# Pallet-lifting mobile robot

**Who and why**
- For factories and warehouses that move pallets between fixed stations all day.
- A self-driving battery robot goes under a pallet, lifts it out of its station and carries it to the next, with no forklift or driver.

**The job**
- Payload 1,200 kg on an 800 × 1,200 mm Euro pallet; goods may cover 1,240 × 1,000 mm.
- The pallet's two tunnels are 227.5 mm wide and 100 mm high, on either side of a 145 mm centre block.
- Stations hold the pallet's underside 375 mm above the floor and leave a lane 1,200 mm wide beneath. Lift the pallet at least 20 mm clear.
- Full lift in under 10 s.

**Driving**
- 2 m/s on level concrete; laden ramps of 3 %; floor joints and unevenness of 5 mm.
- Turn round in a 1.9 m aisle.
- An 8-hour shift per charge; full within an hour at our 48 V docks.
- Indoors, 0 to 40 °C, with dust and splinters from pallets.

**Safety and rescue**
- Works among people, to ISO 3691-4; contact force below 400 N.
- The load stays up if the power or the lift's motor fails.
- With a flat battery, staff can push the laden robot with less than 250 N and lower its load by hand.

**Mass**
- At most 260 kg empty, for the service hoist.

**Making and selling**
- 200 a year, sold directly to plant operators.
- A premium product: uptime matters more than price, but tools must pay back at this volume.
- We are sheet-metal workers and machine builders. Our mills can't take a piece as large as the vehicle.

The designer's answer:

**What the brief fixes**

- Laden mass is about 1,440 kg, so 14.1 kN stands on the floor. The lift needs 1,200 × 9.81 = 11.8 kN.
- A tunnel's roof is at 375 + 100 = 475 mm in the station. The lifting surface must pass below 375 and rise past 495.
- At 1.5 % rolling resistance, a 3 % ramp takes 0.045 × 14.1 kN = 634 N.

**Getting under the pallet and keeping hold of it**

1. **Two beams rise inside the tunnels.** A full-width platform would rise into the station's supports under the pallet's outer boards. The beams stand at 340 mm lowered and 500 raised. Each is 173 wide in a 227.5 tunnel, with at least 25 free on each side.

2. **The pallet travels on the deck.** Once out of the station, the beams sink until the nine blocks rest on studded rubber pads, at 295 mm. Three 40 × 40 × 2 steel tubes under the pads carry them. With a quarter of the payload on the middle block, a tube spanning 484 between webs sees 2,950 × 484 / 4 / 3,470 mm³ = 103 MPa, so S355 is ample.

3. **The outline encloses the goods.** At 1,400 × 1,060 the bumper stands 80 and 30 outside the largest load, so it touches first.

**Keeping grip, loaded or empty**

4. **Two driven wheels at mid-length, steered by speed difference.** The robot turns about its own middle. Its corners sweep a circle of 1,700 mm.

5. **Bogies, not sprung wheels.** Laden braking at 1.2 m/s² needs 1.73 kN of grip, or 3.5 kN on the drive wheels at a friction of 0.5. Springs that strong would lift the empty robot, which weighs only 2.1 to 2.3 kN. Instead, an arm on each side joins a drive wheel to the front caster, with its pivot midway. The chassis stands on two pivots and two rear casters. Each pivot takes 4.7 kN and each wheel station 2.35 kN, and grip grows with load. A swing of 2° over 240 mm gives 8 mm each way.

6. **Wheel drive.** The ramp needs 634 / 2 × 0.1 = 32 N m per wheel. A 3.2 N m servo through 14:1 gives 40 rated and 100 peak. At 3,000 rpm the 200 mm wheel runs at 2.2 m/s. The axle has its own two 6007 bearings, so the weight bypasses the gearbox. The outer one takes 2.35 × 31 / 26 = 2.8 kN.

7. **A folded cheek closes each 10 mm arm to a box.** The laden caster swivels up to 71.5 mm from the arm's middle and twists it with 168 N m. Stress at the cheek's shallow end is estimated at 145 MPa, still to be tested.

**Lifting level, and staying up**

8. **Four lead screws, one chain, one motor.** Four separate motors would rely on electronics to keep the load level. Ball screws would run back under 2 N m each, held only by the chain and a brake. Tr 26 × 5 screws have a lead angle of 3.9° and lock themselves, even if the chain parts. The price is 39 % efficiency: 2,950 × 0.005 / (2π × 0.39) = 6.0 N m per screw. Four need 24 N m, or 2.0 N m at the motor through 12:1 before gearbox losses, of 3.2 rated. The chain pulls 0.83 kN. An idler wraps it 140° round the drive sprocket. A tooth sensor stops the lift if the chain stops while the motor turns. A worn-out nut would drop its corner of the load, so a safety nut 13 mm long is pinned above each nut and runs unloaded. Once 1 mm has worn away, a rim in the push tube lands on it, with 2,950 / (π × 23.5 × 2.5 × 13 / 5) = 6.1 MPa on its threads; the catch is to be tested. Wear must be gauged through the nipple's hole, and both nuts changed before it reaches 1 mm. The screws' tops dip 10 mm into the lowered head plates, so the safety nuts cost no stroke.

9. **A guide post beside each screw takes side loads.** A tenth of a beam's load, 590 N, gives 295 N per post. With 60 mm between bush centres and the load 216 mm above the upper one, that bush carries 1.36 kN, or 0.75 MPa. One oval bellows seals post and screw tube.

10. **Cast epoxy chocks replace milling.** The welded chassis is too large for our mills. One jig sets all guides and thrust housings, and resin 3 mm thick fills the gap to the steel, taking up 1.5 mm of welding error each way.

**Seeing and touching people**

11. **Two safety scanners in opposite corners** look out through a slot 46 mm high all round. A single front scanner would leave reversing unguarded.

12. **A floating bumper ring for close work.** Eight rubber mounts give 7.6 N/mm together, and eight switches sense the push. Where the scanners are muted, speed is held to 0.1 m/s. The robot then stops in about 23 mm: 23 × 7.6 plus two 5 N switch springs is 185 N. End travel is 26 mm, so there is no room for a faster approach.

**Making 200 a year**

- Chassis and bogies: laser-cut and folded sheet and sawn tube, welded in jigs, with no press tools. Edges that hands meet are broken.
- Beams: sand-cast A356, with ribs underneath; only the seats are milled. Peak stress is estimated near 50 MPa, to be tested.
- Cover: ABS, pressure formed in one piece with 2.5° draft and round edges. An injection mould this size would not pay back. The plastic also lets the router's aerials work inside.
- Bumper: rotomoulded HDPE, 3.5 mm thick, in corners and blocks.
- Hubs, axles, posts and housings: turned or milled. Pads and bellows: pressed rubber.
- Bought: three identical 1,000 W servos with brakes, gearboxes, screws, chain, bearings, casters, battery, safety devices and electronics.

**Cables**

- Battery current passes a fuse, a lockable breaker and two contactors before the servo drives.
- Leads follow webs and walls. Only the leads of the drive motors, their brakes and their encoders cross to the bogies, in loops. Nothing runs to the beams.
- The cover's leads have service loops, so it can be raised and unplugged.

**Assembly and service**

1. Weld and coat the chassis; cast the chocks.
2. Pin in the complete bogies from below; bolt on the rear casters.
3. Fit the lift drive, screws, guides and chain, then the belly pan.
4. Fit electronics, battery, scanners and panels.
5. Hang the bumper and plug in its lamps.
6. Clamp on the bellows, lower the cover, and bolt on the beams.

With the side bumper block removed, a key reaches a drive wheel's screws through a window; on a raised robot the wheel then slides outward and drops out. Nipples in the beams grease the lift nuts with the cover on.

**Check against the brief**

- Payload 1,200 kg: lift drive met, 16 kN rated against 11.8; structure to be proof-loaded.
- Pallet and station: met in size; 340 mm lowered, 1,060 wide. The 20 mm of clearance isn't shown: full lift gives 25, less the give of pads, beams and tyres. That must be worked out, and the stroke lengthened if it exceeds 5.
- Lift time: met, 8 s at 20 mm/s.
- Speed: met, 2.2 m/s. Ramp: met on torque.
- Unevenness of 5 mm: bogie travel met, 8 mm. The chassis still has four supports, so behaviour on a twisted floor is to be tested. Starting with two casters square against a 5 mm step is missed: it takes 2 × 2,350 × 21.8 / 45 = 2.3 kN, and the wheels push with 2.0 kN at peak. The controller then backs the robot off 300 mm, so that the casters can swing round, and takes such a joint on the move, which is to be tested. With 0.2 kN of rolling resistance the push is 0.5 kN short at first and enough after 4 mm; that costs 0.5 × 4 / 2 = 1 J, and even at 0.1 m/s the laden robot carries 1,440 × 0.1² / 2 = 7 J.
- Aisle: met, 1.7 m.
- Shift: to be tested. 48 V × 40 Ah allows a mean of 240 W for 8 hours. Laden driving at 2 m/s takes 212 × 2 = 424 W at the wheels alone, so the buyer must be asked for the share of such driving, and the battery sized to it.
- Charging: 40 Ah at 53 A is 45 minutes; the final taper is to be tested.
- Temperature and dirt: to be tested. The bumper switches are set for −10 to 45 °C.
- Contact force: 185 N calculated, to be tested. ISO 3691-4 as a whole: to be assessed.
- Load held without power: by the screws, whose 3.9° lead angle is below the 6.0° friction angle that 39 % efficiency implies. Fresh grease and vibration can lower that friction, so this is to be tested; if a screw creeps, it needs a finer lead.
- Hand rescue: about 210 N to push against rolling resistance alone, to be tested. The limit of 250 leaves 38 / 2 × 0.1 / 14 = 0.14 N m at each drive motor's shaft for the drag of motor and gearbox. The makers' figures must confirm that before release, or the wheels need a clutch. Lowering works, with about 0.5 N m at the motor, but the full stroke takes 32 × 12 = 384 turns. Both need the brakes held open by a standby battery, which lasts 2 Ah / 1.5 A = 80 minutes. On a 3 % ramp the laden robot would then roll away, with 423 N of slope against 212 N of rolling resistance, so the key that opens the brakes springs back to off when staff let go. The wheel brakes then hold 2 × 6 × 14 / 0.1 = 1,680 N. The key sits 258 mm above the floor and has to be held all the while, so one person holds it while another pushes or winds, which is to be tested. It frees the wheels during lowering too, so the load is wound down on level floor only.
- Mass: specified at 215 kg; its parts add up to about 236. Both are below 260, but the deck's missing bearers must fit into the last 24 kg, so this stays open until they are worked out and the robot is weighed.
- Payback of tools: not costed; moulds and patterns must be set against 200 a year before they are ordered.

A weak spot that can't stay: the deck between its tubes is no step or seat. People will step on the deck, so this need is missed. It takes more bearers, worked out for a person on one foot, laid clear of the cables and the router's aerials, and weighed.

The model that follows doesn't have these bearers yet. They hold up its release, because people could be hurt. Release also waits for the makers' figures on the drag of the wheel drives, and for the tests of the screws' hold without power, of the back-off at floor joints, of the safety nuts' catch and of hand rescue with the key held.

design.py (build123d, millimetres) builds the pieces and their assembly, and ends with product, the parts list, where each made piece names the folder of its shop programs. Its other words: bodies: what moves as one, the first standing still; joins: how the copies of a body hold; joints: a tree, each at 0 in the pose drawn; stops: copies that meet at the end of a range; couples: gears, screws, belts and cables; rolls: how it runs on the floor; springs: their two ends; cables: drawn only; order: each copy with the way it comes from, and how far; show: about six seconds of the product at work; along: threaded on before the wire is fixed; carries: the load of its use; yearly: how many are made in a year; spec: the ratings, loads, sizes and flows of such a product; drives: what moves each axis; tools: tool points with their payload. Part 1 of 5:

FILE: design.py
import functools
from math import acos, atan2, cos, degrees, hypot, pi, radians, sin, tan

from build123d import *


# Pallet-lifting mobile robot. x runs across, y to the front, z up.
SIDES = (-1, 1)
CORNERS = [(-1, -1), (1, -1), (1, 1), (-1, 1)]
UP = (Align.CENTER, Align.CENTER, Align.MIN)
DOWN = (Align.CENTER, Align.CENTER, Align.MAX)
PITCH = {3: 0.5, 4: 0.7, 5: 0.8, 6: 1, 8: 1.25, 10: 1.5, 20: 2.5}
CLEAR = {3: 3.4, 4: 4.5, 5: 5.5, 6: 6.6, 8: 9, 10: 11}
SINK = {5: 11.2, 6: 13.4}  # ISO 10642 heads
CLINCH_HOLE, RIVET_HOLE, MOUNT_HOLE, SWITCH_THREAD = 5.4, 9, 7, 12  # M4 clinch nut, M6 and M5 rivet nuts, M12 x 1 switch
RIVET_HEAD, RIVET_PLAIN, RIVET_LENGTH = 1, 6.5, 14  # a set rivet nut is plain through its grip and its bulge, and threaded beyond
PANEL_HOLE = 22.5  # IEC 60947-5-1 hole for 22 mm devices, 22.3 to 22.7
LEAD_IN = 0.5
EDGE_BREAK = 0.3  # milled on both faces of the slot plates, the belly pan and the bogie arms; folded blanks are brushed to it before the brake
BUSH_FIT, RING_FIT = 0.08, 0.01  # interference of an ISO 3547 bush, and of a bearing on k6

# Bumper
HALF_WIDTH, HALF_LENGTH, BUMPER_CUT = 530, 700, 48
BUMPER_LOW, BAND_LOW, BAND_TOP, BUMPER_TOP = 25, 38, 76, 104
BUMPER_SLOPE, BUMPER_UNDERCUT = 32, 24
SIDE_NOTCH, SIDE_NOTCH_ROOT, END_NOTCH, BUMPER_GAP = 141, 110, 108, 2
SIDE_BLOCK_WALL, SIDE_BLOCK_RIB, END_BLOCK_WALL, END_BLOCK_RIB = 496, 515, 666, 684
BUMPER_WALL, SIDE_TRAVEL, END_TRAVEL, MOUNT_D, MOUNT_HEIGHT, MOUNT_STUD, MOUNT_SOCKET = 3.5, 20, 26, 15, 30, 15, 7
MOUNTS = [(481, 430), (225, 641)]  # each corner's weight lies on the line between its two mounts
TIE_T, TIE_WIDTH, TIE_REACH, TIE_SCREW_Z, FEELER_X, FEELER_Y, FEELER_Z = 2, 20, 18, (34, 48), 205, 330, 80
FEELER_GAP, FEELER_TRIP, PLUNGER, FEELER_BARREL = 4, 2, 26, 40  # each switch is set to its gap at 20 C, on the finished ring
SWITCH_BOSS = (SWITCH_THREAD, 20, 16, 21)  # thread, outside, spigot and length; a switch can be set 4 either way in it
LAMP_LEAD_X, LAMP_LEAD_Z, LEAD_HOLE, BUSH_HOLE, BUSH_BORE, DRIVER_HOLE = 145, 82, 20, 16, 13, 10

# Lamps
LAMP_Z, LAMP_HEIGHT, LAMP_WIDTH, BAR_WIDTH, LED_PITCH = 55, 20, 50, 190, 15
LENS_T, LENS_LAP, HOOK_T, HOOK_W, BARB, LENS_POST, PCB_T = 1.5, 2, 1.2, 8, 0.35, 8, 1.6
HOOK_SEAT, HOOK_SEAT_D, HOOK_SEAT_REACH = 2.8, 12, 2  # the wall is routed to one thickness under each barb
LENS_PLAY, BAR_PLAY, BAR_HOOK, BAR_HOOK_W = 0.1, 0.5, 80, 6  # the bar is hooked on its long edges, so that the wall can grow and shrink along it
LAMP_SCREW, BAR_SCREW, LAMP_PLUG_Y = 7.5, 60, -4

# Scanner slot and the core behind it
CORE_X, CORE_Y, CORE_CUT = 450, 604, 109
SLOT_LOW, SLOT_HIGH, SLOT_PLATE_T, SLOT_PLATE_X, SLOT_PLATE_Y = 111, 157, 2, 497, 670
SCANNER_X, SCANNER_Y, SCANNER_HEIGHT, SCANNER_SIZE = 443, 608, 95, 80
SCANNER_BAY, SLOT_PLATE_END, SLOT_PLATE_ROUND = 46, (422, 592), 6
SCANNER_SCREWS, BRACKET_T, BRACKET_SCREW, BRACKET_SCREW_Z = (50, 40), 2, 31, 182
SCANNER_PLUG, SCANNER_STUB, SCANNER_PLUG_PITCH, PLUG_WINDOW = (15, 45), (12, 10), 20, 24  # IEC 61076-2-101 M12 plugs, which reach through the corner wall

# Cover
COVER_X, COVER_Y, COVER_CUT, COVER_LOW, DECK = 500, 674, 52, 160, 292
COVER_DRAFT, COVER_BEVEL = 2.5, 4
COVER_ROUND, ROOT_ROUND = 8, 5  # edges round enough for a formed sheet
COVER_WALL = 4.3  # drawn from 6 mm sheet
FACET_TURN, FACET_SLOPE, FACET_REACH, STOP_ALONG, STOP_DOWN = 32, 50, 738, 27, 43
RECESS, SIDE_RECESS, SIDE_RECESS_ROOT, END_RECESS, END_RECESS_ROOT = 18, 146, 106, 124, 112
SIDE_SCOOP, END_SCOOP, SCOOP_DROP, FLANK_BEVEL = 20, 55, 10, 8
GRIP_TOP, PANEL_TOP, PANEL_NOTCH, PANEL_NOTCH_TOP = 185, 204, 212, 190
GRIP_BACK, GRIP_HALF, GRIP_CHEEK, GRIP_SPLAY, GRIP_T = 464, 100, 26, 62, 1.5
KEY_Z, KEY_BROW, KEY_PLATE = 258, 24, 50
BREAKER_WINDOW = 36  # the main breaker is switched and locked from outside
BEZEL, BEZEL_ROUND, BEZEL_T, DISH_RIM, DISH_SLOPE = [(-47, 22), (47, 22), (13, -38), (-13, -38)], 10, 1.5, 6, 15
CLIP_X, CLIP_Y, CLIP_T, CLIP_WIDTH, BOND_LINE = 290, 646, 1.5, 50, 0.1

# End panels
PANEL_HALF, PANEL_T, PANEL_Z = 222, 1.5, 185
BUTTON_X, SOCKET_X, PLAIN_HOLE_X, CAMERA_WINDOW, CAMERA_Z, EARTH_SCREW = 134, -82, 173, (78, 11), 172, (-185, 173)
PANEL_FOOT, PANEL_SCREW_Y, CAMERA_EAR = 38, 636, 56
SIGNAL_X, CONTACT_X, CONTACT_D, CONTACT_BLOCK, CONTACT_SCREW = 184, 17, 22, (96, 32, 10), 41

# Lift
STROKE, LIFTED = 160, 140
POST_X, POST_Y, POST_PITCH = 200, 310, 90
CUFF_R, FOLD_R, FOLDS, FOLD_PITCH, DECK_RING, DECK_RING_T = 38, 51, 10, 18, 59, 1.5
BELLOWS_WALL, FOLD_ROOT, FOLD_BEND, BELLOWS_FOOT, BAND_WIDTH = 0.8, 40.5, 1.2, 2, 7  # lowered, the 20 walls take 16 of the 40 between the cuffs
OPENING_R, SLEEVE_WALL = 56.5, 2
GUIDE_LOW, GUIDE_TOP, GUIDE_LENGTH = 208, 300, 196
GUIDE_SCREWS, GUIDE_DOWELS, DOWEL_D, DOWEL_LENGTH = (172, 26), 24, 6, 20
SEAT_LENGTH, SEAT_T, SEAT_HOLE, BULKHEAD_Y = 224, 8, 11, 102
CHOCK_T, CHOCK_D, WELD_FLOAT = 3, 74, 1.5  # guides and thrust housings stand on epoxy chocks, cast against one setting jig, which take up the welded chassis's error
POST_D, POST_BORE, POST_SEAT, POST_BUSH = 60, 52.3, 2, (65, 30)  # tube 60.3 x 4 in ISO 3547 bushes
HEAD_T, COLLAR_D, COLLAR_T, TIE_ROD = 12, 70, 15, 275
POST_FLOAT, THRUST_FLOAT = 0.6, 1  # post and screw find their line before they are tightened
SCREW_D, SCREW_LEAD, NUT_D, NUT_FLANGE, NUT_FLANGE_T, NUT_LENGTH, NUT_PCD = 26, 5, 40, 62, 10, 58, 51  # DIN 103 Tr 26 x 5, which locks itself at 3.9 degrees; DIN 69051 flange
NUT_LOW, NUT_FLATS, TUBE_BORE = 92, 48, 38
SAFETY_NUT, CATCH, SCREW_WAY = 13, 1, 30  # the last 13 of the nut's length are a safety nut, which takes the load once 1 mm has worn away
GREASE_WAY, NIPPLE_THREAD, TUBE_VENT = 5, 9, (3, 25)  # a nipple on each screw's axis fills the push tube, whose store feeds the nut from above
THRUST_BEARING, THRUST_D, THRUST_PCD, THRUST_CAP_T, THRUST_LOW = (17, 40, 12), 70, 54, 5, 58  # 7203 pair
TEETH, CHAIN_PITCH, ROLLER_D, TOOTH_WIDTH, TIP_D, TOOTH_BEVEL, CHAIN_PIN = 19, 9.525, 6.35, 5.3, 62, (4, 1.1), (3.3, 13.5)  # ISO 606 chain 06B
SPROCKET_LOW, SCREW_FIT, DRIVE_FIT = 36, (15, 25, 5, 2.3), (20, 30, 6, 2.8)  # bore, hub, DIN 6885 key and depth of its way
LIFT_BOX_Y, LIFT_MOTOR_Z, LIFT_BOX_REACH, LIFT_BOX_SCREWS, LIFT_RATIO = -115, 142, 65, (110, 56), 12
CHAIN_LINKS, TAKE_UP, LIFT_FOOT_T, WASHER_T = 238, 14, 10, 1.6  # the gearbox slides far enough to take up two links
IDLER, IDLER_TAB, WEAR_STRIP = (-59, -200), (60, 15), (320, 20, 3)  # the fixed idler wraps the chain 140 degrees round the drive sprocket, whichever span pulls
IDLER_BORE, IDLER_SLEEVE, IDLER_LOW = 10, 18, 35
CRANK_HEX, CRANK_TUBE, CRANK_GAP = (6, 8), (10, 14), 12  # a long hex bit, fed through the scanner slot, turns the lift's motor by its tail
SENSOR_TAB, TOOTH_AIR = (24, -9, 31, 4), 1  # the tab's width, lower and upper edge from its hole, and thickness; the air gap of the tooth sensor
LIMIT_Z = (46, 195)  # the stop collar covers each switch for the last 13 of the stroke

# Beam, from the underside of its rubber edge and the line of its posts
BEAM_END, BEAM_OUT, BEAM_IN, BEAM_KNEE, BEAM_TIP, BEAM_ROUND = 534, 75, -98, 310, -27, 20
EDGE_HEIGHT, BEAM_TOP, BEAM_BEVEL, BEAM_RIM, BEAM_FIELD, BEAM_NOTCH_FLOOR = 25, 44, 36, 22, 41, 28
BEAM_NOTCH, BEAM_NOTCH_RIM, BEAM_SCREW = [(95, 28), (95, 296), (-50, 220), (-50, 102)], 33, (27, 16)
EDGE_WALL, EDGE_ROUND, BEAM_LIP, BEAM_SEAT, BEAM_BELLY = 8, 2.5, 3, 19, 22
RIB_T, BEAM_RIBS, RISER_PAD = 9, [(-62, 325), (-20, 208), (20, 208)], 80  # place and half length of each rib

# Pads
PAD_SOLE, PAD_ROUND, STUD_D, STUD_HEIGHT, STUD_PITCH, STUD_ROW = 1.5, 14, 29, 1.5, 35, 29
BEAM_END_PAD = [(53, 303), (53, 506), (3, 506), (-45, 345)]
MIDDLE_PAD = [(-60, -88), (52, -34), (52, 34), (-60, 88)]
DECK_CORNER_PAD = [(337, 524), (480, 524), (480, 554), (337, 638)]
CROSS_PAD = [(-85, -33), (85, -33), (85, 33), (-85, 33)]
DECK_SIDE_PAD_X, DECK_END_PAD_Y = 395, 560

# Chassis
WEB_X, WEB_T, WEB_LOW, WEB_FOOT, DRIVE_NOTCH = 242, 4, 28, 26, (56, 160)
WALL_T, WALL_LOW, WALL_FOOT, SIDE_WALL_TOP, END_WALL_TOP, FOOT_GAP = 3, 27, 41, 190, 165, 145
HOIST_SOCKET, HOIST_Z = (20, 30, 26, 40), 134  # thread, outside, spigot and length, for screw-in eyes with a long shank that tow, hoist or take a jack
WHEEL_WINDOW, MUDGUARD_T = (45, 52, 102), 1.5  # a key reaches the wheel's screws behind the side block
DECK_TUBE, DECK_TUBE_Y, RAIL, TUBE_WALL, RAIL_NUT = 40, 550, 25, 2, 120
BEARER_Y, STRAP, STRAP_X, STRAP_Z = 116, (20, 72, 6), 70, 244
BATTERY_RAILS, BATTERY_Z, TRAY_RAILS, TRAY_Z, TRAY_T, TRAY_TAIL = (85, 505), 98, (-35, -485), 193, 2, 30
CHANNEL_WIDTH, CHANNEL_HEIGHT, CHANNEL_LOW, CHANNEL_T = 94, 50, 47, 5
PLATE_T, BRIDGE_Y, BRIDGE_LOW, BRIDGE_WIDTH = 8, -112, 47, 96
SHELF_T, SHELF_Z, SHELF_Y, SHELF_LENGTH, CASTER_SEAT_T = 4, 153, -265, 300, 10
PAN_T, PAN_SCREW_X, PAN_SCREW_Y, PAN_LAP = 1.5, 262, (105, 395, 575), 15

# Running gear; stations along the axle count from the middle of the robot
WHEEL_D, WHEEL_WIDTH, TRACK, RIM_D, RIM_WALL, DRIVE_RATIO = 200, 50, 740, 184, 6, 14  # the wheel slides 47 outward and drops out
ARM_X, ARM_T, ARM_BORE, HUB_FLANGE, HUB_FLANGE_T, HUB_PCD, HUB_D = 320, 10, 80, 138, 12, 120, 84
HUB_BEARING, HUB_BEARING_X, HUB_SPACER, CIRCLIP = (35, 62, 14), 332, 12, (65, 2)  # 6007 and DIN 472
AXLE_BORE, AXLE_KEY, AXLE_FLANGE, AXLE_FLANGE_X, AXLE_PILOT, WHEEL_PCD = 20, 6, 88, 379, 40, 66  # DIN 6885 key
PIVOT_Y, PIVOT_Z, PIN_D, BOSS_D, PIVOT_BUSH, PIVOT_PLAY, SWING = 240, 80, 25, 40, (28, 21.5, 35, 1.5), 0.5, 2
KEEPER_T, KEEPER_SCREW, KEEPER_DROP, PIN_NECK = 3, 20, 22, 19
BUFFER, BUFFER_ASIDE, BUFFER_SQUEEZE, PRONG, CHEEK_T, CHEEK_DEPTH = (16, 20), 18, 3, 12, 3, 40
CHEEK_SWEEP = 60  # the cheek keeps its depth up to the caster's pad, and its sloping edge runs out in a wide curve
CASTER_Y, CASTER_HEIGHT, CASTER_D, CASTER_TREAD, CASTER_GAP, CASTER_TRAIL, CASTER_HOLES = 480, 130, 100, 25, 10, 45, (80, 60)
MOTOR_SIZE, MOTOR_SPIGOT, MOTOR_PCD, MOTOR_SHAFT, MOTOR_TAIL, TAIL_KEY = 80, 70, 90, 19, 12, 4  # 80 mm servo flange
GEARBOX_LENGTH, MOTOR_LENGTH, BRAKE_LENGTH, BRAKE_PCD, ENCODER_LENGTH = 115, 120, 38, 66, 24

# Electronics: width, length and height of each case, and the rows of sockets along its front and its back.
# T is a screw terminal; S takes a signal plug, P a power plug and B a battery plug.
BATTERY = (300, 390, 140)
BATTERY_ROWS = {-1: {-100: "S", -50: "B", 0: "S", 50: "P", 100: "S"}, 1: {-45: "B", 45: "B", -134: "B", -90: "P"}}
CASES = {
    "Servo drive": (70, 140, 44, "PSS", "SPS"), "Bus block": (270, 24, 40, "TTTT", "TT"), "Fuse": (44, 40, 36, "TT", "TT"), "Breaker": (44, 50, 56, "TT", "TT"),
    "Contactor": (44, 44, 56, "TT", "TT"), "Precharge unit": (44, 50, 36, "TT", "T"), "Charge relay": (44, 50, 36, "TT", "TT"),
    "Converter 24 V": (100, 62, 44, "", "TTTTT"), "Converter 12 V": (56, 60, 32, "", "TTT"), "Braking resistor": (110, 60, 40, "", "T"),
    "Computer": (150, 90, 56, "", "SSSSS SSSS"), "Router": (76, 60, 28, "", "SSSS"), "Safety controller": (150, 76, 70, "", "SSSSSSSS SSSSSSSS"),
    "Brake release": (140, 46, 70, "", "SSSSS")}
BUS_TERMINALS = {1: (-68, -34, 34, 68), -1: (-126, 126)}  # out of line with the drives' sockets, so that their leads lie in an S and give
PLUG_SIZES, PLUG_NOSE, PLUG_GRIP, PLUG_PULL = {"S": (16, 10, 40), "P": (16, 14, 32), "B": (22, 20, 40)}, 6, 0.04, 10
EAR, EAR_T, SOCKET_SIZE, SOCKET_OUT, SOCKET_ROW = 7, 3, (16, 14), 8, 22
BOARD, BOARD_HOLES, STANDOFF, BOARD_PLUG_PITCH = (140, 80), (130, 70), 8, 15

# Sizes that follow
TURNS = [Rot(0, 0, 180), Rot(0, 0, 0)]  # left or rear, then right or front
AXLE_Z = WHEEL_D / 2
COVER_LEAN = tan(radians(COVER_DRAFT))
WEB_TOP, BEARER_LOW = DECK - COVER_WALL - DECK_TUBE, DECK - COVER_WALL - RAIL
WEB_END, WALL_X = CORE_Y - WALL_T, CORE_X - WALL_T
BAY_X, BAY = (WEB_X + WEB_T + WALL_X) / 2, WALL_X - WEB_X - WEB_T
LEDGE = SLOT_HIGH + SLOT_PLATE_T
PANEL_Y = COVER_Y - RECESS
MOUNT_REACH = MOUNT_HEIGHT + RIVET_HEAD
BUMPER_SHELF, BUMPER_IN_X, BUMPER_IN_Y = WALL_LOW + WALL_T + MOUNT_REACH, CORE_X + SIDE_TRAVEL, CORE_Y + END_TRAVEL
END_FOOT = WALL_FOOT + END_TRAVEL - SIDE_TRAVEL
SIDE_BLOCK_END, END_BLOCK_END = SIDE_NOTCH_ROOT - BUMPER_GAP, END_NOTCH - BUMPER_GAP
TIE_NUTS = [(MOUNTS[0][0], SIDE_BLOCK_END + RIVET_HEAD + TIE_REACH), (END_BLOCK_END + RIVET_HEAD + TIE_REACH, MOUNTS[1][1])]
LAMP_REACH = (HALF_WIDTH + HALF_LENGTH - BUMPER_CUT) / 2 ** 0.5
POSTS = [(sx * POST_X, sy * POST_Y) for sx, sy in CORNERS]
SCREW_Y, GUIDE_Y = POST_Y - POST_PITCH / 2, POST_Y + POST_PITCH / 2
HEAD_Z = GUIDE_TOP + LIFTED
BEAM_Z = HEAD_Z + HEAD_T - BEAM_SEAT
LOWER_CUFF = BELLOWS_FOOT + BAND_WIDTH
BELLOWS_HEIGHT = LOWER_CUFF + FOLDS * FOLD_PITCH + BAND_WIDTH
BELLOWS_Z = HEAD_Z + HEAD_T - BELLOWS_HEIGHT
GUIDE_WIDTH, GUIDE_HEIGHT, GUIDE_BODY = 2 * (WEB_X - CHOCK_T - POST_X), GUIDE_TOP - GUIDE_LOW, BELLOWS_Z - GUIDE_LOW
GUIDE_SCREW_Z = (GUIDE_LOW + BELLOWS_Z) / 2
POST_LOW, TUBE_LOW = GUIDE_LOW - STROKE, NUT_LOW + NUT_FLANGE_T
POST_LENGTH, TUBE_LENGTH = GUIDE_TOP + POST_SEAT - POST_LOW, GUIDE_TOP - TUBE_LOW
THRUST_BASE, THRUST_TOP, BRIDGE_TOP = CHANNEL_LOW + CHANNEL_T + CHOCK_T, THRUST_LOW + 2 * THRUST_BEARING[2], BRIDGE_LOW + PLATE_T
BEAM_SCREWS = [(k * BEAM_SCREW[0], s * (SCREW_Y + k * BEAM_SCREW[1])) for s in SIDES for k in SIDES]
NIPPLES = [(0, s * SCREW_Y) for s in SIDES]
PITCH_R = CHAIN_PITCH / 2 / sin(pi / TEETH)
ARM_IN, ARM_OUT = ARM_X - ARM_T / 2, ARM_X + ARM_T / 2
HUB_BEARING_END = HUB_BEARING_X + 2 * HUB_BEARING[2] + HUB_SPACER
WHEEL_IN, WHEEL_WEB = (TRACK - WHEEL_WIDTH) / 2, AXLE_FLANGE_X + PLATE_T
BOSS_LENGTH = BAY - 2 * (PLATE_T + PIVOT_BUSH[3] + PIVOT_PLAY)
BEARERS = [s * POST_Y + k * BEARER_Y for s in SIDES for k in SIDES]
HOIST_X = WEB_X - HOIST_SOCKET[1] / 2
CRANK_LENGTH = WEB_END + LIFT_BOX_Y - LIFT_BOX_REACH - MOTOR_LENGTH - BRAKE_LENGTH - ENCODER_LENGTH - CRANK_GAP
CORNER_WEB_REACH, CORNER_WEB_HALF = (WALL_X + CORE_Y - CORE_CUT) / 2 ** 0.5, (CORE_CUT - WALL_T) / 2 ** 0.5
SCANNER_TOP = SLOT_LOW + 1 + SCANNER_HEIGHT
KEY_PLANE = Plane((0, -PANEL_Y + (KEY_Z - COVER_LOW) * COVER_LEAN, KEY_Z), x_dir=(1, 0, 0), z_dir=(0, -1, COVER_LEAN))
BREAKER_PLANE = Plane((STRAP_X, PANEL_Y - (STRAP_Z - COVER_LOW) * COVER_LEAN, STRAP_Z), x_dir=(-1, 0, 0), z_dir=(0, 1, COVER_LEAN))
SHELF_AT = [Pos(s * BAY_X, SHELF_Y, SHELF_Z) for s in SIDES]
TRAY_AT = Pos(0, sum(TRAY_RAILS) / 2, TRAY_Z + TRAY_T)
BRIDGE_AT, LIFT_BOX_AT = Pos(0, BRIDGE_Y, BRIDGE_TOP), Pos(0, LIFT_BOX_Y, BRIDGE_TOP)
BOARD_PLUGS = [((k - 3.5) * BOARD_PLUG_PITCH, s * (BOARD[1] / 2 - 6)) for s in SIDES for k in range(8)]

# Where the cases stand: x, y and turn on the plate that carries them
ON_TRAY = [*[("Servo drive", x, 55, 0) for x in (-102, 0, 102)], ("Bus block", 0, -155, 0), *[("Contactor", x, -230, -90) for x in (-60, 60)]]
ON_BRIDGE = [("Converter 24 V", 142, 0, 0), ("Braking resistor", -142, 0, 0)]
ON_LEFT_SHELF = [("Computer", 0, -80, 0), ("Router", -45, 115, 0), ("Converter 12 V", 55, 115, 0)]
ON_RIGHT_SHELF, BOARD_Y = [("Safety controller", 0, -3, 0)], 104
ON_CASTER_SHELF = [("Brake release", 0, 0, 0)]
ON_REAR_STRAPS = [("Charge relay", -STRAP_X, 0, 90), ("Precharge unit", STRAP_X, 0, 90)]
ON_FRONT_STRAPS = [("Breaker", -STRAP_X, 0, 90), ("Fuse", STRAP_X, 0, 90)]


# Ways of building that several pieces share

def flipped(points):
    return [(x, -y) for x, y in points[::-1]]


def mirrored(quarter):
    """A full outline from its quarter in +x, +y, given from the x axis to the y axis."""
    half = quarter + [(-x, y) for x, y in quarter[::-1]]
    return half + [(-x, -y) for x, y in half]


def grid(x, y):
    return [(sx * x / 2, sy * y / 2) for sx, sy in CORNERS]


def ring(diameter, count, start=0):
    return [(diameter / 2 * cos(radians(start + 360 * k / count)), diameter / 2 * sin(radians(start + 360 * k / count))) for k in range(count)]


def at_height(points, z):
    return [(x, y, z) for x, y in points]


def rounded(points, radius):
    """A polygon with round corners."""
    turning = sum(a[0] * b[1] - a[1] * b[0] for a, b in zip(points, [*points[1:], points[0]]))
    with BuildSketch() as outline:
        Polygon(*(points if turning > 0 else points[::-1]), align=None)
        if radius:
            fillet(outline.vertices(), radius)
    return outline.sketch


def window(x0, x1, y0, y1, radius=10):
    return rounded([(x0, y0), (x1, y0), (x1, y1), (x0, y1)], radius)


def turned(outline):
    """A round body from its (diameter, z) outline."""
    with BuildPart() as body:
        with BuildSketch(Plane.XZ):
            add(rounded([(d / 2, z) for d, z in outline], 0))
        revolve(axis=Axis.Z)
    return body.part


def sleeve(bore, outside, low, high):
    return turned([(bore, low), (outside, low), (outside, high), (bore, high)])


def blind_thread(size, depth):
    """A tapped hole down from z = 0, with the drill's run-on beneath it."""
    core, drilled = size - PITCH[size], depth + 2 * PITCH[size]
    return turned([(0, 0), (size, 0), (size, -depth), (core, -depth), (core, -drilled), (0, -drilled - 0.3 * core)])


def angle_section(along, rise, t, lean=0):
    """Sheet bent at an inside radius of one thickness: a leg along +x, and a leg up +y that leans over it."""
    slant = tan(radians(lean))
    heel = t / cos(radians(lean)) + t * slant
    top = Vector(rise * slant, rise)
    with BuildSketch() as section:
        Polygon((0, 0), (along, 0), (along, t), (heel, t), top + Vector(cos(radians(lean)), -sin(radians(lean))) * t, top, align=None)
        fillet(section.vertices().sort_by_distance((0, 0))[0], 2 * t)
        fillet(section.vertices().sort_by_distance((heel, t))[0], t)
    return section.sketch


def foot_flange(x0, x1, low, reach, t):
    """A flange folded up from the lower edge of a web that lies in XY."""
    with BuildPart() as flange:
        with BuildSketch(Plane((x0, low, 0), x_dir=(0, 1, 0), z_dir=(1, 0, 0))):
            add(angle_section(3 * t, t + reach, t))
        extrude(amount=x1 - x0)
    return flange.part


def wedge(*faces):
    """The body behind all of these faces, each a point and its outward direction."""
    block = Solid.make_box(2000, 2000, 1000, Plane((-1000, -1000, -300)))
    for point, out in faces:
        block = block.split(Plane(point, z_dir=out), keep=Keep.BOTTOM)
    return block


def sunk(point, out, depth):
    """That face, moved inward."""
    return Vector(point) - Vector(out).normalized() * depth, out


def facing(point, out, right=None):
    """A place whose z looks along out; on an upright face its y is up."""
    out = Vector(out)
    return Location(Plane(point, x_dir=right or (Vector(0, 0, 1).cross(out) if out.X or out.Y else (1, 0, 0)), z_dir=out))


def facet(sx, sy):
    """The sloping face at a corner of the cover, about the middle of its stop button."""
    out = Vector(sx * sin(radians(FACET_TURN)), sy * cos(radians(FACET_TURN)))
    level = Vector(sx * cos(radians(FACET_TURN)), -sy * sin(radians(FACET_TURN)))
    normal = out * sin(radians(FACET_SLOPE)) + Vector(0, 0, cos(radians(FACET_SLOPE)))
    down = out * cos(radians(FACET_SLOPE)) - Vector(0, 0, sin(radians(FACET_SLOPE)))
    return Plane(out * FACET_REACH + Vector(0, 0, DECK) + level * STOP_ALONG + down * STOP_DOWN, x_dir=level * -sx * sy, z_dir=normal)


def ear_holes(cases):
    """The screw holes of cases on their plate."""
    return [(x + s * (CASES[name][0] / 2 + EAR) * cos(radians(turn)), y + s * (CASES[name][0] / 2 + EAR) * sin(radians(turn))) for name, x, y, turn in cases for s in SIDES]


# Cover

def cover_recess(face, mouth, root, scoop, brow=0):
    """What a recess in the wall at x = face takes from the core, with the scoop above it and a bevel on each flank."""
    floor, brink, front = face - RECESS, DECK - SCOOP_DROP, ((face + 5, 0, 0), (1, 0, 0))
    lean = (brink - COVER_LOW) * COVER_LEAN
    flanks = [(Vector(face, s * mouth, COVER_LOW), Vector(root - mouth, s * RECESS).normalized()) for s in SIDES]
    pocket = wedge(front, sunk((floor, 0, COVER_LOW), (-1, 0, -COVER_LEAN), ROOT_ROUND), *[sunk(foot, out - (0, 0, COVER_LEAN), ROOT_ROUND) for foot, out in flanks])
    bevels = [sunk(foot + out * lean + (0, 0, DECK - FLANK_BEVEL - COVER_LOW), out - (0, 0, 1), ROOT_ROUND) for foot, out in flanks]
    slope = wedge(front, sunk((floor - lean, 0, brink), (-SCOOP_DROP, 0, -scoop), ROOT_ROUND), *bevels)
    if brow:
        slope -= wedge(*[sunk((0, s * brow, brink), (0, s, 1.2), -ROOT_ROUND) for s in SIDES])
    return [offset(cut, COVER_ROUND + ROOT_ROUND, mode=Mode.PRIVATE) for cut in (pocket, slope)]


@functools.cache
def cover_core():
    """The cover's faces, moved in by the radius of its edges."""
    walls = [((s * COVER_X, 0, COVER_LOW), (s, 0, COVER_LEAN)) for s in SIDES] + [((0, s * COVER_Y, COVER_LOW), (0, s, COVER_LEAN)) for s in SIDES]
    walls += [((sx * COVER_X, sy * (COVER_Y - COVER_CUT), COVER_LOW), (sx, sy, COVER_LEAN * 2 ** 0.5)) for sx, sy in CORNERS]
    walls += [(facet(*c).origin, facet(*c).z_dir) for c in CORNERS] + [((0, 0, DECK), (0, 0, 1))]
    with BuildPart() as core:
        add(wedge(((0, 0, COVER_LOW - 10), (0, 0, -1)), *[sunk(*wall, COVER_ROUND) for wall in walls]))
        chamfer([e for e in core.edges() if e.center().Z > PANEL_TOP + 30], COVER_BEVEL)
        for turn in TURNS:
            add([turn * cut for cut in cover_recess(COVER_X, SIDE_RECESS, SIDE_RECESS_ROOT, SIDE_SCOOP)], mode=Mode.SUBTRACT)
        add([Rot(0, 0, 90) * cut for cut in cover_recess(COVER_Y, END_RECESS, END_RECESS_ROOT, END_SCOOP)], mode=Mode.SUBTRACT)
        add([Rot(0, 0, -90) * cut for cut in cover_recess(COVER_Y, END_RECESS, END_RECESS_ROOT, END_SCOOP, KEY_BROW)], mode=Mode.SUBTRACT)
    return core.part


def bezel_dishes(depth):
    """The dishes in which the stop bezels lie flush, as they are so far under the cover's outer face."""
    with BuildPart() as dish:
        with BuildSketch(Plane.XY.offset(BEZEL_T)):
            add(rounded(BEZEL, BEZEL_ROUND))
            offset(amount=DISH_RIM + BEZEL_T / tan(radians(DISH_SLOPE)) + depth / sin(radians(DISH_SLOPE)))
        extrude(amount=-2 * BEZEL_T - depth, taper=90 - DISH_SLOPE)
    return [facet(*corner) * dish.part for corner in CORNERS]


@functools.cache
def cover_form(depth):
    """The solid that lies so far under the cover's outer face."""
    with BuildPart() as form:
        add(offset(cover_core(), COVER_ROUND - depth, mode=Mode.PRIVATE))
        add(bezel_dishes(depth), mode=Mode.SUBTRACT)
    return form.part


def make_cover():
    with BuildPart() as cover:
        add(cover_form(0))
        add(cover_form(COVER_WALL), mode=Mode.SUBTRACT)
        split(bisect_by=Plane.XY.offset(COVER_LOW))
        with BuildSketch(Plane.XY.offset(DECK)):
            with Locations(*POSTS):
                SlotCenterToCenter(POST_PITCH, 2 * OPENING_R, rotation=90)
        extrude(amount=-2 * COVER_WALL, mode=Mode.SUBTRACT)
        with BuildSketch(Plane.XZ):
            Polygon((-PANEL_NOTCH, COVER_LOW), (PANEL_NOTCH, COVER_LOW), (PANEL_NOTCH_TOP, PANEL_TOP), (-PANEL_NOTCH_TOP, PANEL_TOP), align=None)
        extrude(amount=COVER_Y + 1, both=True, mode=Mode.SUBTRACT)
        with BuildSketch(Plane.YZ):
            Polygon((-SIDE_RECESS, COVER_LOW), (SIDE_RECESS, COVER_LOW), (SIDE_RECESS_ROOT, GRIP_TOP), (-SIDE_RECESS_ROOT, GRIP_TOP), align=None)
        extrude(amount=COVER_X + 1, both=True, mode=Mode.SUBTRACT)
        with Locations(KEY_PLANE, *[facet(*c) for c in CORNERS]):
            Cylinder(PANEL_HOLE / 2, 4 * COVER_WALL, mode=Mode.SUBTRACT)
        with Locations(BREAKER_PLANE):
            Cylinder(BREAKER_WINDOW / 2, 4 * COVER_WALL, mode=Mode.SUBTRACT)
    return cover.part


def make_deck_sleeve():
    """Its ring lies on the deck at z = 0; it lines the opening down to the bellows' foot, so that nothing falls into the robot."""
    with BuildPart() as lining:
        with BuildSketch():
            SlotCenterToCenter(POST_PITCH, 2 * DECK_RING, rotation=90)
        extrude(amount=DECK_RING_T)
        with BuildSketch():
            SlotCenterToCenter(POST_PITCH, 2 * OPENING_R, rotation=90)
        extrude(amount=BELLOWS_Z + BELLOWS_FOOT - DECK)
        with BuildSketch():
            SlotCenterToCenter(POST_PITCH, 2 * (OPENING_R - SLEEVE_WALL), rotation=90)
        extrude(amount=DECK - BELLOWS_Z, both=True, mode=Mode.SUBTRACT)
    return lining.part


def make_stop_bezel():
    with BuildPart() as bezel:
        with BuildSketch():
            add(rounded(BEZEL, BEZEL_ROUND))
            Circle(PANEL_HOLE / 2, mode=Mode.SUBTRACT)
        extrude(amount=BEZEL_T)
    return bezel.part


def make_grip_liner():
    """Closes a hand grip of the cover to a pocket. Its back lies in XY with y the height above the floor; the cheeks fold up."""
    with BuildPart() as liner:
        with BuildSketch(Plane.XZ.offset(-LEDGE)):
            with Locations((-GRIP_HALF, 0)):
                add(angle_section(GRIP_HALF, GRIP_CHEEK, GRIP_T, -GRIP_SPLAY))
            mirror(about=Plane.YZ)
        extrude(amount=LEDGE - GRIP_TOP - 4)
    return liner.part


def make_cover_clip():
    """Bonded inside the cover; its origin is the middle of its screw."""
    reach = COVER_Y - COVER_WALL - BOND_LINE - CLIP_Y
    with BuildPart() as clip:
        with BuildSketch(Plane((0, reach, 0), x_dir=(0, -1, 0), z_dir=(-1, 0, 0))):
            add(angle_section(reach + 10, 35, CLIP_T, COVER_DRAFT))
        extrude(amount=CLIP_WIDTH / 2, both=True)
        Hole(CLINCH_HOLE / 2)
    return clip.part


def end_panel(cut_outs):
    """The face lies in XY with its outside down and y the height above the floor; the foot folds up."""
    with BuildPart() as panel:
        with BuildSketch():
            add(window(-PANEL_HALF, PANEL_HALF, LEDGE + 2 * PANEL_T, PANEL_TOP - 1, 0))
            add(cut_outs, mode=Mode.SUBTRACT)
        extrude(amount=PANEL_T)
        add(foot_flange(-PANEL_HALF, PANEL_HALF, LEDGE, PANEL_FOOT, PANEL_T))
        with Locations(*[facing((k * CAMERA_EAR, LEDGE, PANEL_Y - PANEL_SCREW_Y), (0, -1, 0)) for k in (-3, -1, 1, 3)]):
            Hole(CLEAR[4] / 2, 2 * PANEL_T)
    return panel.part


def make_rear_panel():
    with BuildSketch() as cut_outs:
        with Locations(*[(-x, PANEL_Z) for x in (-BUTTON_X, BUTTON_X, SOCKET_X)]):
            Circle(PANEL_HOLE / 2)
        with Locations(*[(s * PLAIN_HOLE_X, PANEL_Z) for s in SIDES]):
            Circle(5)
        with Locations((-EARTH_SCREW[0], EARTH_SCREW[1])):
            Circle(CLEAR[6] / 2)
        with Locations((0, CAMERA_Z)):
            RectangleRounded(*CAMERA_WINDOW, 3)
    return end_panel(cut_outs.sketch)


def make_front_panel():
    with BuildSketch() as cut_outs:
        with Locations(*[(s * SIGNAL_X, PANEL_Z) for s in SIDES]):
            Circle(PANEL_HOLE / 2)
        with Locations(*[(s * CONTACT_X, PANEL_Z) for s in SIDES]):
            Circle(CONTACT_D / 2 + 3)
        with Locations(*[(s * CONTACT_SCREW, PANEL_Z) for s in SIDES]):
            Circle(CLEAR[4] / 2)
        with Locations(*[(s * 2 * CAMERA_EAR, CAMERA_Z) for s in SIDES]):
            RectangleRounded(*CAMERA_WINDOW, 3)
    return end_panel(cut_outs.sketch)


def make_contact_block():
    with BuildPart() as block:
        with BuildSketch():
            RectangleRounded(*CONTACT_BLOCK[:2], 4)
        extrude(amount=CONTACT_BLOCK[2])
        with Locations(*[(s * CONTACT_X, 0) for s in SIDES]):
            Hole(CLEAR[8] / 2)
        with Locations(*[(s * CONTACT_SCREW, 0) for s in SIDES]):
            Hole(2)
    return block.part


CONTACT_STUD, CONTACT_HEAD, CONTACT_FLATS, CONTACT_RELIEF = 31, 10, (19, 6), (6.2, 3)
NUT_M8_T, LUG_T, LUG_RISE, LUG_BARREL, SPRING_WASHER_T = 6.8, 2, 15, 16, 0.5  # the lug is clamped between two nuts, with no plastic in the joint
CONTACT = [(6.2, -CONTACT_STUD), (8, 0.9 - CONTACT_STUD), (8, 0), (CONTACT_D, 0), (CONTACT_D, CONTACT_HEAD - 1), (CONTACT_D - 2, CONTACT_HEAD)]


def make_charging_contact():
    with BuildPart() as contact:
        add(turned([(0, -CONTACT_STUD), *CONTACT, (0, CONTACT_HEAD)]))
        add(sleeve(CONTACT_RELIEF[0], CONTACT_D, -CONTACT_RELIEF[1], 0), mode=Mode.SUBTRACT)
        with Locations(*[(s * (CONTACT_FLATS[0] + CONTACT_D) / 2, 0, CONTACT_HEAD) for s in SIDES]):
            Box(CONTACT_D, CONTACT_D, CONTACT_FLATS[1], align=DOWN, mode=Mode.SUBTRACT)
    return contact.part


# Bumper

def bumper_faces(out, reach):
    """Band, top slope and undercut of a bumper face that looks along out."""
    deeper, out, up = hypot(*out), Vector(*out).normalized(), Vector(0, 0, 1)
    foot = out * reach
    return [(foot, out), (foot + up * BAND_TOP, out * (BUMPER_TOP - BAND_TOP) + up * BUMPER_SLOPE * deeper), (foot + up * BAND_LOW, out * (BAND_LOW - BUMPER_LOW) - up * BUMPER_UNDERCUT * deeper)]


def lamp_place(sx, sy):
    return facing((sx * (HALF_WIDTH - BUMPER_CUT / 2), sy * (HALF_LENGTH - BUMPER_CUT / 2), LAMP_Z), (sx, sy, 0))


def lamp_window(width):
    return window(LENS_LAP - width / 2, width / 2 - LENS_LAP, LENS_LAP - LAMP_HEIGHT / 2, LAMP_HEIGHT / 2 - LENS_LAP, 3)


@functools.cache
def corner_body(side):
    """A front corner as the mould gives it; the right one has a floor under the scanner."""
    inside_x, inside_y, inside_cut = BUMPER_IN_X, BUMPER_IN_Y, 71 if side > 0 else 5
    lip_x, lip_y, lip_cut = inside_x + WALL_FOOT, inside_y + END_FOOT, 70
    with BuildPart() as body:
        add(wedge(*bumper_faces((side, 0), HALF_WIDTH), *bumper_faces((0, 1), HALF_LENGTH), *bumper_faces((side, 1), LAMP_REACH),
                  ((0, 0, BUMPER_TOP), (0, 0, 1)), ((0, 0, BUMPER_LOW), (0, 0, -1)), ((side * END_NOTCH, 0, 0), (-side, 0, 0)), ((0, SIDE_NOTCH_ROOT, 0), (0, -1, 0)),
                  ((side * HALF_WIDTH, SIDE_NOTCH, 0), (side * (SIDE_NOTCH - SIDE_NOTCH_ROOT), SIDE_BLOCK_WALL - HALF_WIDTH, 0))))
        with BuildSketch():
            Polygon(*mirrored([(inside_x, inside_y - inside_cut), (inside_x - inside_cut, inside_y)]), align=None)
        extrude(amount=BUMPER_TOP, mode=Mode.SUBTRACT)
        with BuildSketch():
            Polygon(*mirrored([(lip_x, lip_y - lip_cut), (lip_x - lip_cut, lip_y)]), align=None)
        extrude(amount=BUMPER_SHELF, mode=Mode.SUBTRACT)
    return body.part


@functools.cache
def softened(body):
    """The body with its outside edges rounded to the thickness of the wall."""
    core = offset(body, -BUMPER_WALL, kind=Kind.INTERSECTION, mode=Mode.PRIVATE)
    return offset(core, BUMPER_WALL, mode=Mode.PRIVATE)


@functools.cache
def hollowed(body):
    with BuildPart() as shell:
        add(softened(body))
        add(offset(body, -BUMPER_WALL, mode=Mode.PRIVATE), mode=Mode.SUBTRACT)
    return shell.part


def window_ends(width):
    """Places on the two ends of a lamp's window; their x looks out of it."""
    return [turn * Pos(width / 2 - LENS_LAP, 0) for turn in TURNS]


def window_sides(*along):
    """Places on the two long edges of a lamp's window; their x looks out of it."""
    return [turn * Location((x, LAMP_HEIGHT / 2 - LENS_LAP), 90) for turn in TURNS for x in along]


HOOKS = {LAMP_WIDTH: window_ends(LAMP_WIDTH), BAR_WIDTH: window_sides(-BAR_HOOK, BAR_HOOK)}


def hook_seats(width):
    """The middles of the cutter at the seats of a lens's hooks."""
    middles = [(place * Pos(HOOK_SEAT_REACH - HOOK_SEAT_D / 2, 0)).position for place in HOOKS[width]]
    return [(middle.X, middle.Y) for middle in middles]


def lamp_opening(width):
    """What is routed from a wall whose face is z = 0."""
    with BuildPart() as opening:
        extrude(lamp_window(width), amount=-BUMPER_WALL - 1)
        with Locations(*at_height(hook_seats(width), -HOOK_SEAT)):
            Cylinder(HOOK_SEAT_D / 2, 2, align=DOWN)
    return opening.part


def bumper_corner(side):
    with BuildPart() as corner:
        add(hollowed(corner_body(side)))
        add(lamp_place(side, 1) * lamp_opening(LAMP_WIDTH), mode=Mode.SUBTRACT)
        for d, points in ((MOUNT_HOLE, MOUNTS), (RIVET_HOLE, TIE_NUTS)):
            with Locations(*[(side * x, y, BUMPER_SHELF) for x, y in points]):
                Hole(d / 2, BUMPER_WALL + 1)
        with Locations(facing((side * LAMP_LEAD_X, BUMPER_IN_Y, LAMP_LEAD_Z), (0, -1, 0))):
            Hole(LEAD_HOLE / 2, BUMPER_WALL + 1)
        with Locations((side * CLIP_X, CLIP_Y, BUMPER_TOP)):
            Hole(DRIVER_HOLE / 2, BUMPER_TOP)  # lets a driver reach the cover's screw
    return corner.part


def make_bumper_corner_right():
    return bumper_corner(1)


def make_bumper_corner_left():
    return bumper_corner(-1)


@functools.cache
def side_block_body():
    back, wall, rib = BUMPER_IN_X, SIDE_BLOCK_WALL, SIDE_BLOCK_RIB
    root, mouth = SIDE_BLOCK_END, SIDE_NOTCH - BUMPER_GAP
    with BuildPart() as body:
        with BuildSketch(Plane.XZ):
            Polygon((back, BUMPER_LOW), (wall, BUMPER_LOW), (wall, 33), (rib, 43), (rib, 74), (wall, 81), (wall, BUMPER_TOP), (back, BUMPER_TOP), align=None)
        extrude(amount=SIDE_NOTCH, both=True)
        with BuildSketch():
            Polygon((back, -root), (wall, -root), (HALF_WIDTH, -mouth), (HALF_WIDTH, mouth), (wall, root), (back, root), align=None)
        extrude(amount=BUMPER_TOP, mode=Mode.INTERSECT)
    return body.part


# The end faces of the right and the front block, where the ties go, at floor height
SIDE_BLOCK_ENDS = [facing((TIE_NUTS[0][0], s * SIDE_BLOCK_END, 0), (0, s, 0)) for s in SIDES]
END_BLOCK_ENDS = [facing((s * END_BLOCK_END, TIE_NUTS[1][1], 0), (s, 0, 0)) for s in SIDES]


def make_bumper_side_block():
    with BuildPart() as block:
        add(hollowed(side_block_body()))
        with Locations(*[end * Pos(0, z) for end in SIDE_BLOCK_ENDS for z in TIE_SCREW_Z]):
            Hole(RIVET_HOLE / 2, BUMPER_WALL + 1)
    return block.part


@functools.cache
def end_block_body():
    back, wall, rib = BUMPER_IN_Y, END_BLOCK_WALL, END_BLOCK_RIB
    with BuildPart() as body:
        with BuildSketch(Plane.YZ):
            Polygon((back, BUMPER_LOW), (wall, BUMPER_LOW), (rib, 37), (rib, 73), (wall, 89), (wall, BUMPER_TOP), (back, BUMPER_TOP), align=None)
        extrude(amount=END_BLOCK_END, both=True)
    return body.part


def make_bumper_end_block():
    with BuildPart() as block:
        add(hollowed(end_block_body()))
        add(facing((0, END_BLOCK_RIB, LAMP_Z), (0, 1, 0)) * lamp_opening(BAR_WIDTH), mode=Mode.SUBTRACT)
        with Locations(*[end * Pos(0, z) for end in END_BLOCK_ENDS for z in TIE_SCREW_Z]):
            Hole(RIVET_HOLE / 2, BUMPER_WALL + 1)
        with Locations(facing((0, BUMPER_IN_Y, LAMP_Z + LAMP_PLUG_Y), (0, -1, 0))):
            Hole(LEAD_HOLE / 2, BUMPER_WALL + 1)
    return block.part


def make_bumper_tie():
    """Joins a block to the corner beside it. The leg on the block lies in XY with y the height above the floor; the leg under the corner folds up."""
    top = BUMPER_SHELF - RIVET_HEAD
    with BuildPart() as tie:
        with BuildSketch(Plane((0, top, 0), x_dir=(0, -1, 0), z_dir=(-1, 0, 0))):
            add(angle_section(top - WALL_LOW, TIE_REACH + 8, TIE_T))
        extrude(amount=TIE_WIDTH / 2, both=True)
        with Locations(*[(0, z, TIE_T) for z in TIE_SCREW_Z], facing((0, top, TIE_REACH), (0, 1, 0))):
            Hole(CLEAR[6] / 2, TIE_T)
    return tie.part


def lens(width, screw, hook_width, lugs, lug_play):
    """An opal face with snap hooks and two lugs for the bumper's wall, and two posts for the board."""
    hook, catch = -LENS_PLAY, -HOOK_SEAT - 0.2
    with BuildPart() as body:
        with BuildSketch():
            RectangleRounded(width, LAMP_HEIGHT, 3)
        extrude(amount=LENS_T, taper=1)
        with BuildSketch(*[place * Plane.XZ.location for place in HOOKS[width]]):
            Polygon((hook - HOOK_T, 0), (hook - HOOK_T + 0.15, catch - 3), (hook - 0.3, catch - 3), (BARB, catch - 0.5), (BARB, catch), (hook, catch), (hook, 0), align=None)
        extrude(amount=hook_width / 2, both=True)
        with BuildSketch(*[place * Plane.YZ.offset(-lug_play).location for place in lugs]):
            Polygon((-2, 0), (-1.9, -3), (1.9, -3), (2, 0), align=None)
        extrude(amount=LENS_PLAY - HOOK_T)
        with Locations(*[(s * screw, 0) for s in SIDES]):
            Cone(2.3, 2.45, LENS_POST, align=DOWN)
            Cone(0.9, 0.8, LENS_POST, align=DOWN, mode=Mode.SUBTRACT)
    return body.part


def make_corner_lens():
    return lens(LAMP_WIDTH, LAMP_SCREW, HOOK_W, window_sides(0), LENS_PLAY)


def make_bar_lens():
    return lens(BAR_WIDTH, BAR_SCREW, BAR_HOOK_W, window_ends(BAR_WIDTH), BAR_PLAY)


def circuit_board(size, holes, hole_d):
    with BuildPart() as board:
        with BuildSketch():
            Rectangle(*size)
            with Locations(*holes):
                Circle(hole_d / 2, mode=Mode.SUBTRACT)
        extrude(amount=PCB_T)
    return board.part


LAMP_BOARD, BAR_BOARD = (LAMP_WIDTH - 11, LAMP_HEIGHT - 6), (BAR_WIDTH - 11, LAMP_HEIGHT - 6)


def make_lamp_board():
    return circuit_board(LAMP_BOARD, [(s * LAMP_SCREW, 0) for s in SIDES], 2.4)


def make_bar_board():
    return circuit_board(BAR_BOARD, [(s * BAR_SCREW, 0) for s in SIDES], 2.4)

def make_interface_board():
    return circuit_board(BOARD, grid(*BOARD_HOLES), 3.2)


# Beams, pads and bellows

def beam_outline(inset):
    with BuildSketch() as outline:
        Polygon((BEAM_OUT, -BEAM_END), (BEAM_OUT, BEAM_END), (BEAM_TIP, BEAM_END), (BEAM_IN, BEAM_KNEE), (BEAM_IN, -BEAM_KNEE), (BEAM_TIP, -BEAM_END), align=None)
        if inset:
            offset(amount=-inset, kind=Kind.INTERSECTION)
        fillet(outline.vertices(), max(BEAM_ROUND - inset, 8))
    return outline.sketch


def drafted(outline, z0, z1, angle):
    """A body that rises or hangs from its outline at z0, and narrows on its way to z1."""
    with BuildPart() as body:
        extrude(outline, amount=abs(z1 - z0), taper=angle)
        if z1 < z0:
            mirror(about=Plane.XY, mode=Mode.REPLACE)
    return Pos(0, 0, z0) * body.part


@functools.cache
def beam_casting(stock=0):
    """stock: what the foundry leaves on the two seats."""
    rim = BEAM_OUT - BEAM_RIM
    with BuildPart() as beam:
        add(drafted(beam_outline(0), EDGE_HEIGHT, BEAM_NOTCH_FLOOR + 1, 3))
        extrude(beam.faces().sort_by(Axis.Z)[-1], amount=BEAM_TOP - BEAM_NOTCH_FLOOR - 1, taper=BEAM_BEVEL)
        add(drafted(beam_outline(BEAM_RIM), BEAM_TOP, BEAM_FIELD, 45), mode=Mode.SUBTRACT)
        for points in (MIDDLE_PAD, BEAM_END_PAD, flipped(BEAM_END_PAD)):
            add(drafted(offset(rounded(points, PAD_ROUND), 5, mode=Mode.PRIVATE), BEAM_FIELD, BEAM_TOP, 45))
        for points in (BEAM_NOTCH, flipped(BEAM_NOTCH)):
            with BuildPart(mode=Mode.SUBTRACT) as notch:
                add(drafted(rounded(points, 16), BEAM_TOP, BEAM_NOTCH_FLOOR, BEAM_BEVEL))
                with BuildSketch(Plane.XZ):
                    Polygon((rim - 6, BEAM_NOTCH_FLOOR - 1), (2 * BEAM_OUT, BEAM_NOTCH_FLOOR - 1), (2 * BEAM_OUT, BEAM_NOTCH_RIM), (rim, BEAM_NOTCH_RIM), align=None)
                extrude(amount=BEAM_END, both=True, mode=Mode.SUBTRACT)
                fillet(notch.edges().group_by(Axis.Z)[0], 3)
        add(drafted(beam_outline(EDGE_WALL), EDGE_HEIGHT, BEAM_LIP, 1.5))
        fillet(beam.faces().filter_by(Plane.XY).filter_by_position(Axis.Z, EDGE_HEIGHT - 0.1, EDGE_HEIGHT + 0.1)[0].inner_wires()[0].edges(), EDGE_ROUND)
        add(drafted(beam_outline(EDGE_WALL + 7), BEAM_LIP, BEAM_BELLY, 3), mode=Mode.SUBTRACT)
        for x, half in BEAM_RIBS:
            add(drafted(window(x - RIB_T / 2, x + RIB_T / 2, -half, half, 4), BEAM_BELLY, BEAM_LIP, 3))
        add(drafted(window(BEAM_RIBS[1][0], BEAM_RIBS[2][0], -RISER_PAD / 2, RISER_PAD / 2, 0), BEAM_BELLY, BEAM_LIP, 3))
        fillet(beam.edges().filter_by_position(Axis.Z, BEAM_BELLY - 0.1, BEAM_BELLY + 0.1), 3)
        with BuildSketch(Plane.XY.offset(BEAM_BELLY)):
            with Locations((0, -POST_Y), (0, POST_Y)):
                SlotCenterToCenter(POST_PITCH, 2 * CUFF_R + 8, rotation=90)
        extrude(amount=BEAM_SEAT - stock - BEAM_BELLY, taper=5)
    return beam.part


def make_beam():
    with BuildPart() as beam:
        add(beam_casting())
        with Locations(*at_height(BEAM_SCREWS, BEAM_FIELD)):
            CounterSinkHole(CLEAR[6] / 2, SINK[6] / 2, counter_sink_angle=90)
        with Locations(*at_height(NIPPLES, BEAM_FIELD)):
            CounterBoreHole(GREASE_WAY / 2, 3, NIPPLE_THREAD)
    return beam.part


def make_beam_edge():
    with BuildPart() as edge:
        with BuildSketch():
            add(beam_outline(0))
            add(beam_outline(EDGE_WALL), mode=Mode.SUBTRACT)
        extrude(amount=EDGE_HEIGHT)
        fillet(edge.faces().sort_by(Axis.Z)[0].outer_wire().edges(), 3)
        fillet(edge.faces().sort_by(Axis.Z)[-1].inner_wires()[0].edges(), EDGE_ROUND)
    return edge.part


def studded_pad(points, first):
    """A thin rubber sole with rows of round studs; first is the middle of one stud."""
    sole = rounded(points, PAD_ROUND)
    studs = [(first[0] + row * STUD_ROW, first[1] + (k + row % 2 / 2) * STUD_PITCH) for row in range(-3, 4) for k in range(-4, 5)]
    with BuildPart() as pad:
        extrude(sole, amount=PAD_SOLE)
        with BuildSketch(Plane.XY.offset(PAD_SOLE)):
            with Locations(*[at for at in studs if sole.distance_to(Vector(at)) < 3]):
                Circle(STUD_D / 2)
            add(offset(sole, -1.5, mode=Mode.PRIVATE), mode=Mode.INTERSECT)
        extrude(amount=STUD_HEIGHT)
    return pad.part


def make_beam_pad_right():
    return studded_pad(BEAM_END_PAD, (8, 410))


def make_beam_pad_left():
    return mirror(make_beam_pad_right(), Plane.XZ)


def make_middle_pad():
    return studded_pad(MIDDLE_PAD, (-18, 0))


def make_deck_pad_right():
    return studded_pad(DECK_CORNER_PAD, (408, 541))


def make_deck_pad_left():
    return mirror(make_deck_pad_right(), Plane.XZ)


def make_cross_pad():
    return studded_pad(CROSS_PAD, (0, 0))


def make_bellows():
    """Its foot lies on the guide housing, under the deck sleeve."""
    cuff = CUFF_R + BELLOWS_WALL / 2
    folds = [(FOLD_R if k % 2 else FOLD_ROOT, LOWER_CUFF + k * FOLD_PITCH / 2) for k in range(1, 2 * FOLDS)]
    with BuildPart() as bellows:
        with BuildSketch(Plane.XZ.offset(-POST_PITCH / 2)) as wall:
            with BuildLine():
                FilletPolyline((cuff, 0), (cuff, LOWER_CUFF), *folds, (cuff, BELLOWS_HEIGHT - BAND_WIDTH), (cuff, BELLOWS_HEIGHT), radius=FOLD_BEND)
            trace(line_width=BELLOWS_WALL)
            add(window(cuff, OPENING_R, 0, BELLOWS_FOOT, 0))
        extrude(amount=POST_PITCH)
        revolve(wall.sketch, Axis((0, POST_PITCH / 2, 0), (0, 0, 1)), 180)
        add(bellows.part.rotate(Axis.Z, 180))
    return bellows.part


# Chassis. Webs lie in XY with x along the robot and y the height above the floor.

KEEPER_SCREWS = [(s * KEEPER_SCREW, -KEEPER_DROP) for s in SIDES]


def make_inner_web():
    """Each guide seat is let into its top edge, between two lugs that carry the deck bearers."""
    low, half = WEB_LOW + 2 * WEB_T, SEAT_LENGTH / 2
    lug = [(half + 30, WEB_TOP), (half + 18, BEARER_LOW), (half, BEARER_LOW), (half, GUIDE_LOW)]
    outline = [(0, DRIVE_NOTCH[1]), (DRIVE_NOTCH[0] - 14, DRIVE_NOTCH[1]), (DRIVE_NOTCH[0], DRIVE_NOTCH[1] - 14), (DRIVE_NOTCH[0], low), (WEB_END, low), (WEB_END, WEB_TOP),
               *[(POST_Y + y, z) for y, z in lug], *[(POST_Y - y, z) for y, z in lug[::-1]], (0, WEB_TOP)]
    with BuildPart() as web:
        with BuildSketch():
            add(rounded(outline, 0))
            for bounds in ((72, 176, 166, 230), (512, 582, 152, 228), (380, 478, 70, 116), (532, 582, 56, 116)):
                add(window(*bounds), mode=Mode.SUBTRACT)
            with Locations((PIVOT_Y, PIVOT_Z)):
                Circle(PIN_D / 2 + 0.5, mode=Mode.SUBTRACT)
        extrude(amount=WEB_T)
        for span in ((PAN_SCREW_Y[0] - 25, PIVOT_Y - 30), (PIVOT_Y + 30, PAN_SCREW_Y[1] + PAN_LAP), (PAN_SCREW_Y[2] - 20, PAN_SCREW_Y[2] + 20)):
            add(foot_flange(*span, WEB_LOW, WEB_FOOT, WEB_T))
        with Locations(*[facing((y, WEB_LOW, PAN_SCREW_X - WEB_X), (0, -1, 0)) for y in PAN_SCREW_Y]):
            Hole(2, WEB_T)
        mirror(about=Plane.YZ)
        with Locations(*[(GUIDE_Y, z) for z in LIMIT_Z]):
            Hole(SWITCH_THREAD / 2)
    return web.part


GUIDE_PINS = [(0, s * GUIDE_DOWELS / 2) for s in SIDES]


def make_guide_seat():
    """Its holes are wide, so that screws and dowels can stand where the setting jig puts them."""
    with BuildPart() as seat:
        Box(SEAT_LENGTH, GUIDE_BODY, SEAT_T, align=UP)
        with Locations(*grid(*GUIDE_SCREWS), *GUIDE_PINS):
            Hole(SEAT_HOLE / 2)
    return seat.part


def make_bulkhead():
    """Ties one end of a guide seat to the side wall, against the tilt of a raised load."""
    with BuildPart() as bulkhead:
        Box(WALL_X - WEB_X - SEAT_T, GUIDE_BODY, WALL_T, align=UP)
    return bulkhead.part


def make_mudguard():
    """Stands on a side shelf, between the drive wheel and the electronics."""
    with BuildPart() as guard:
        extrude(window(-BAY / 2, BAY / 2, SHELF_Z - SHELF_T, DECK - COVER_WALL - 3, 0), amount=MUDGUARD_T)
    return guard.part


def make_case_strap():
    with BuildPart() as strap:
        with BuildSketch():
            RectangleRounded(*STRAP[:2], 3)
        extrude(amount=STRAP[2])
        with GridLocations(1, CASES["Breaker"][0] + 2 * EAR, 1, 2):
            Hole(2)
    return strap.part
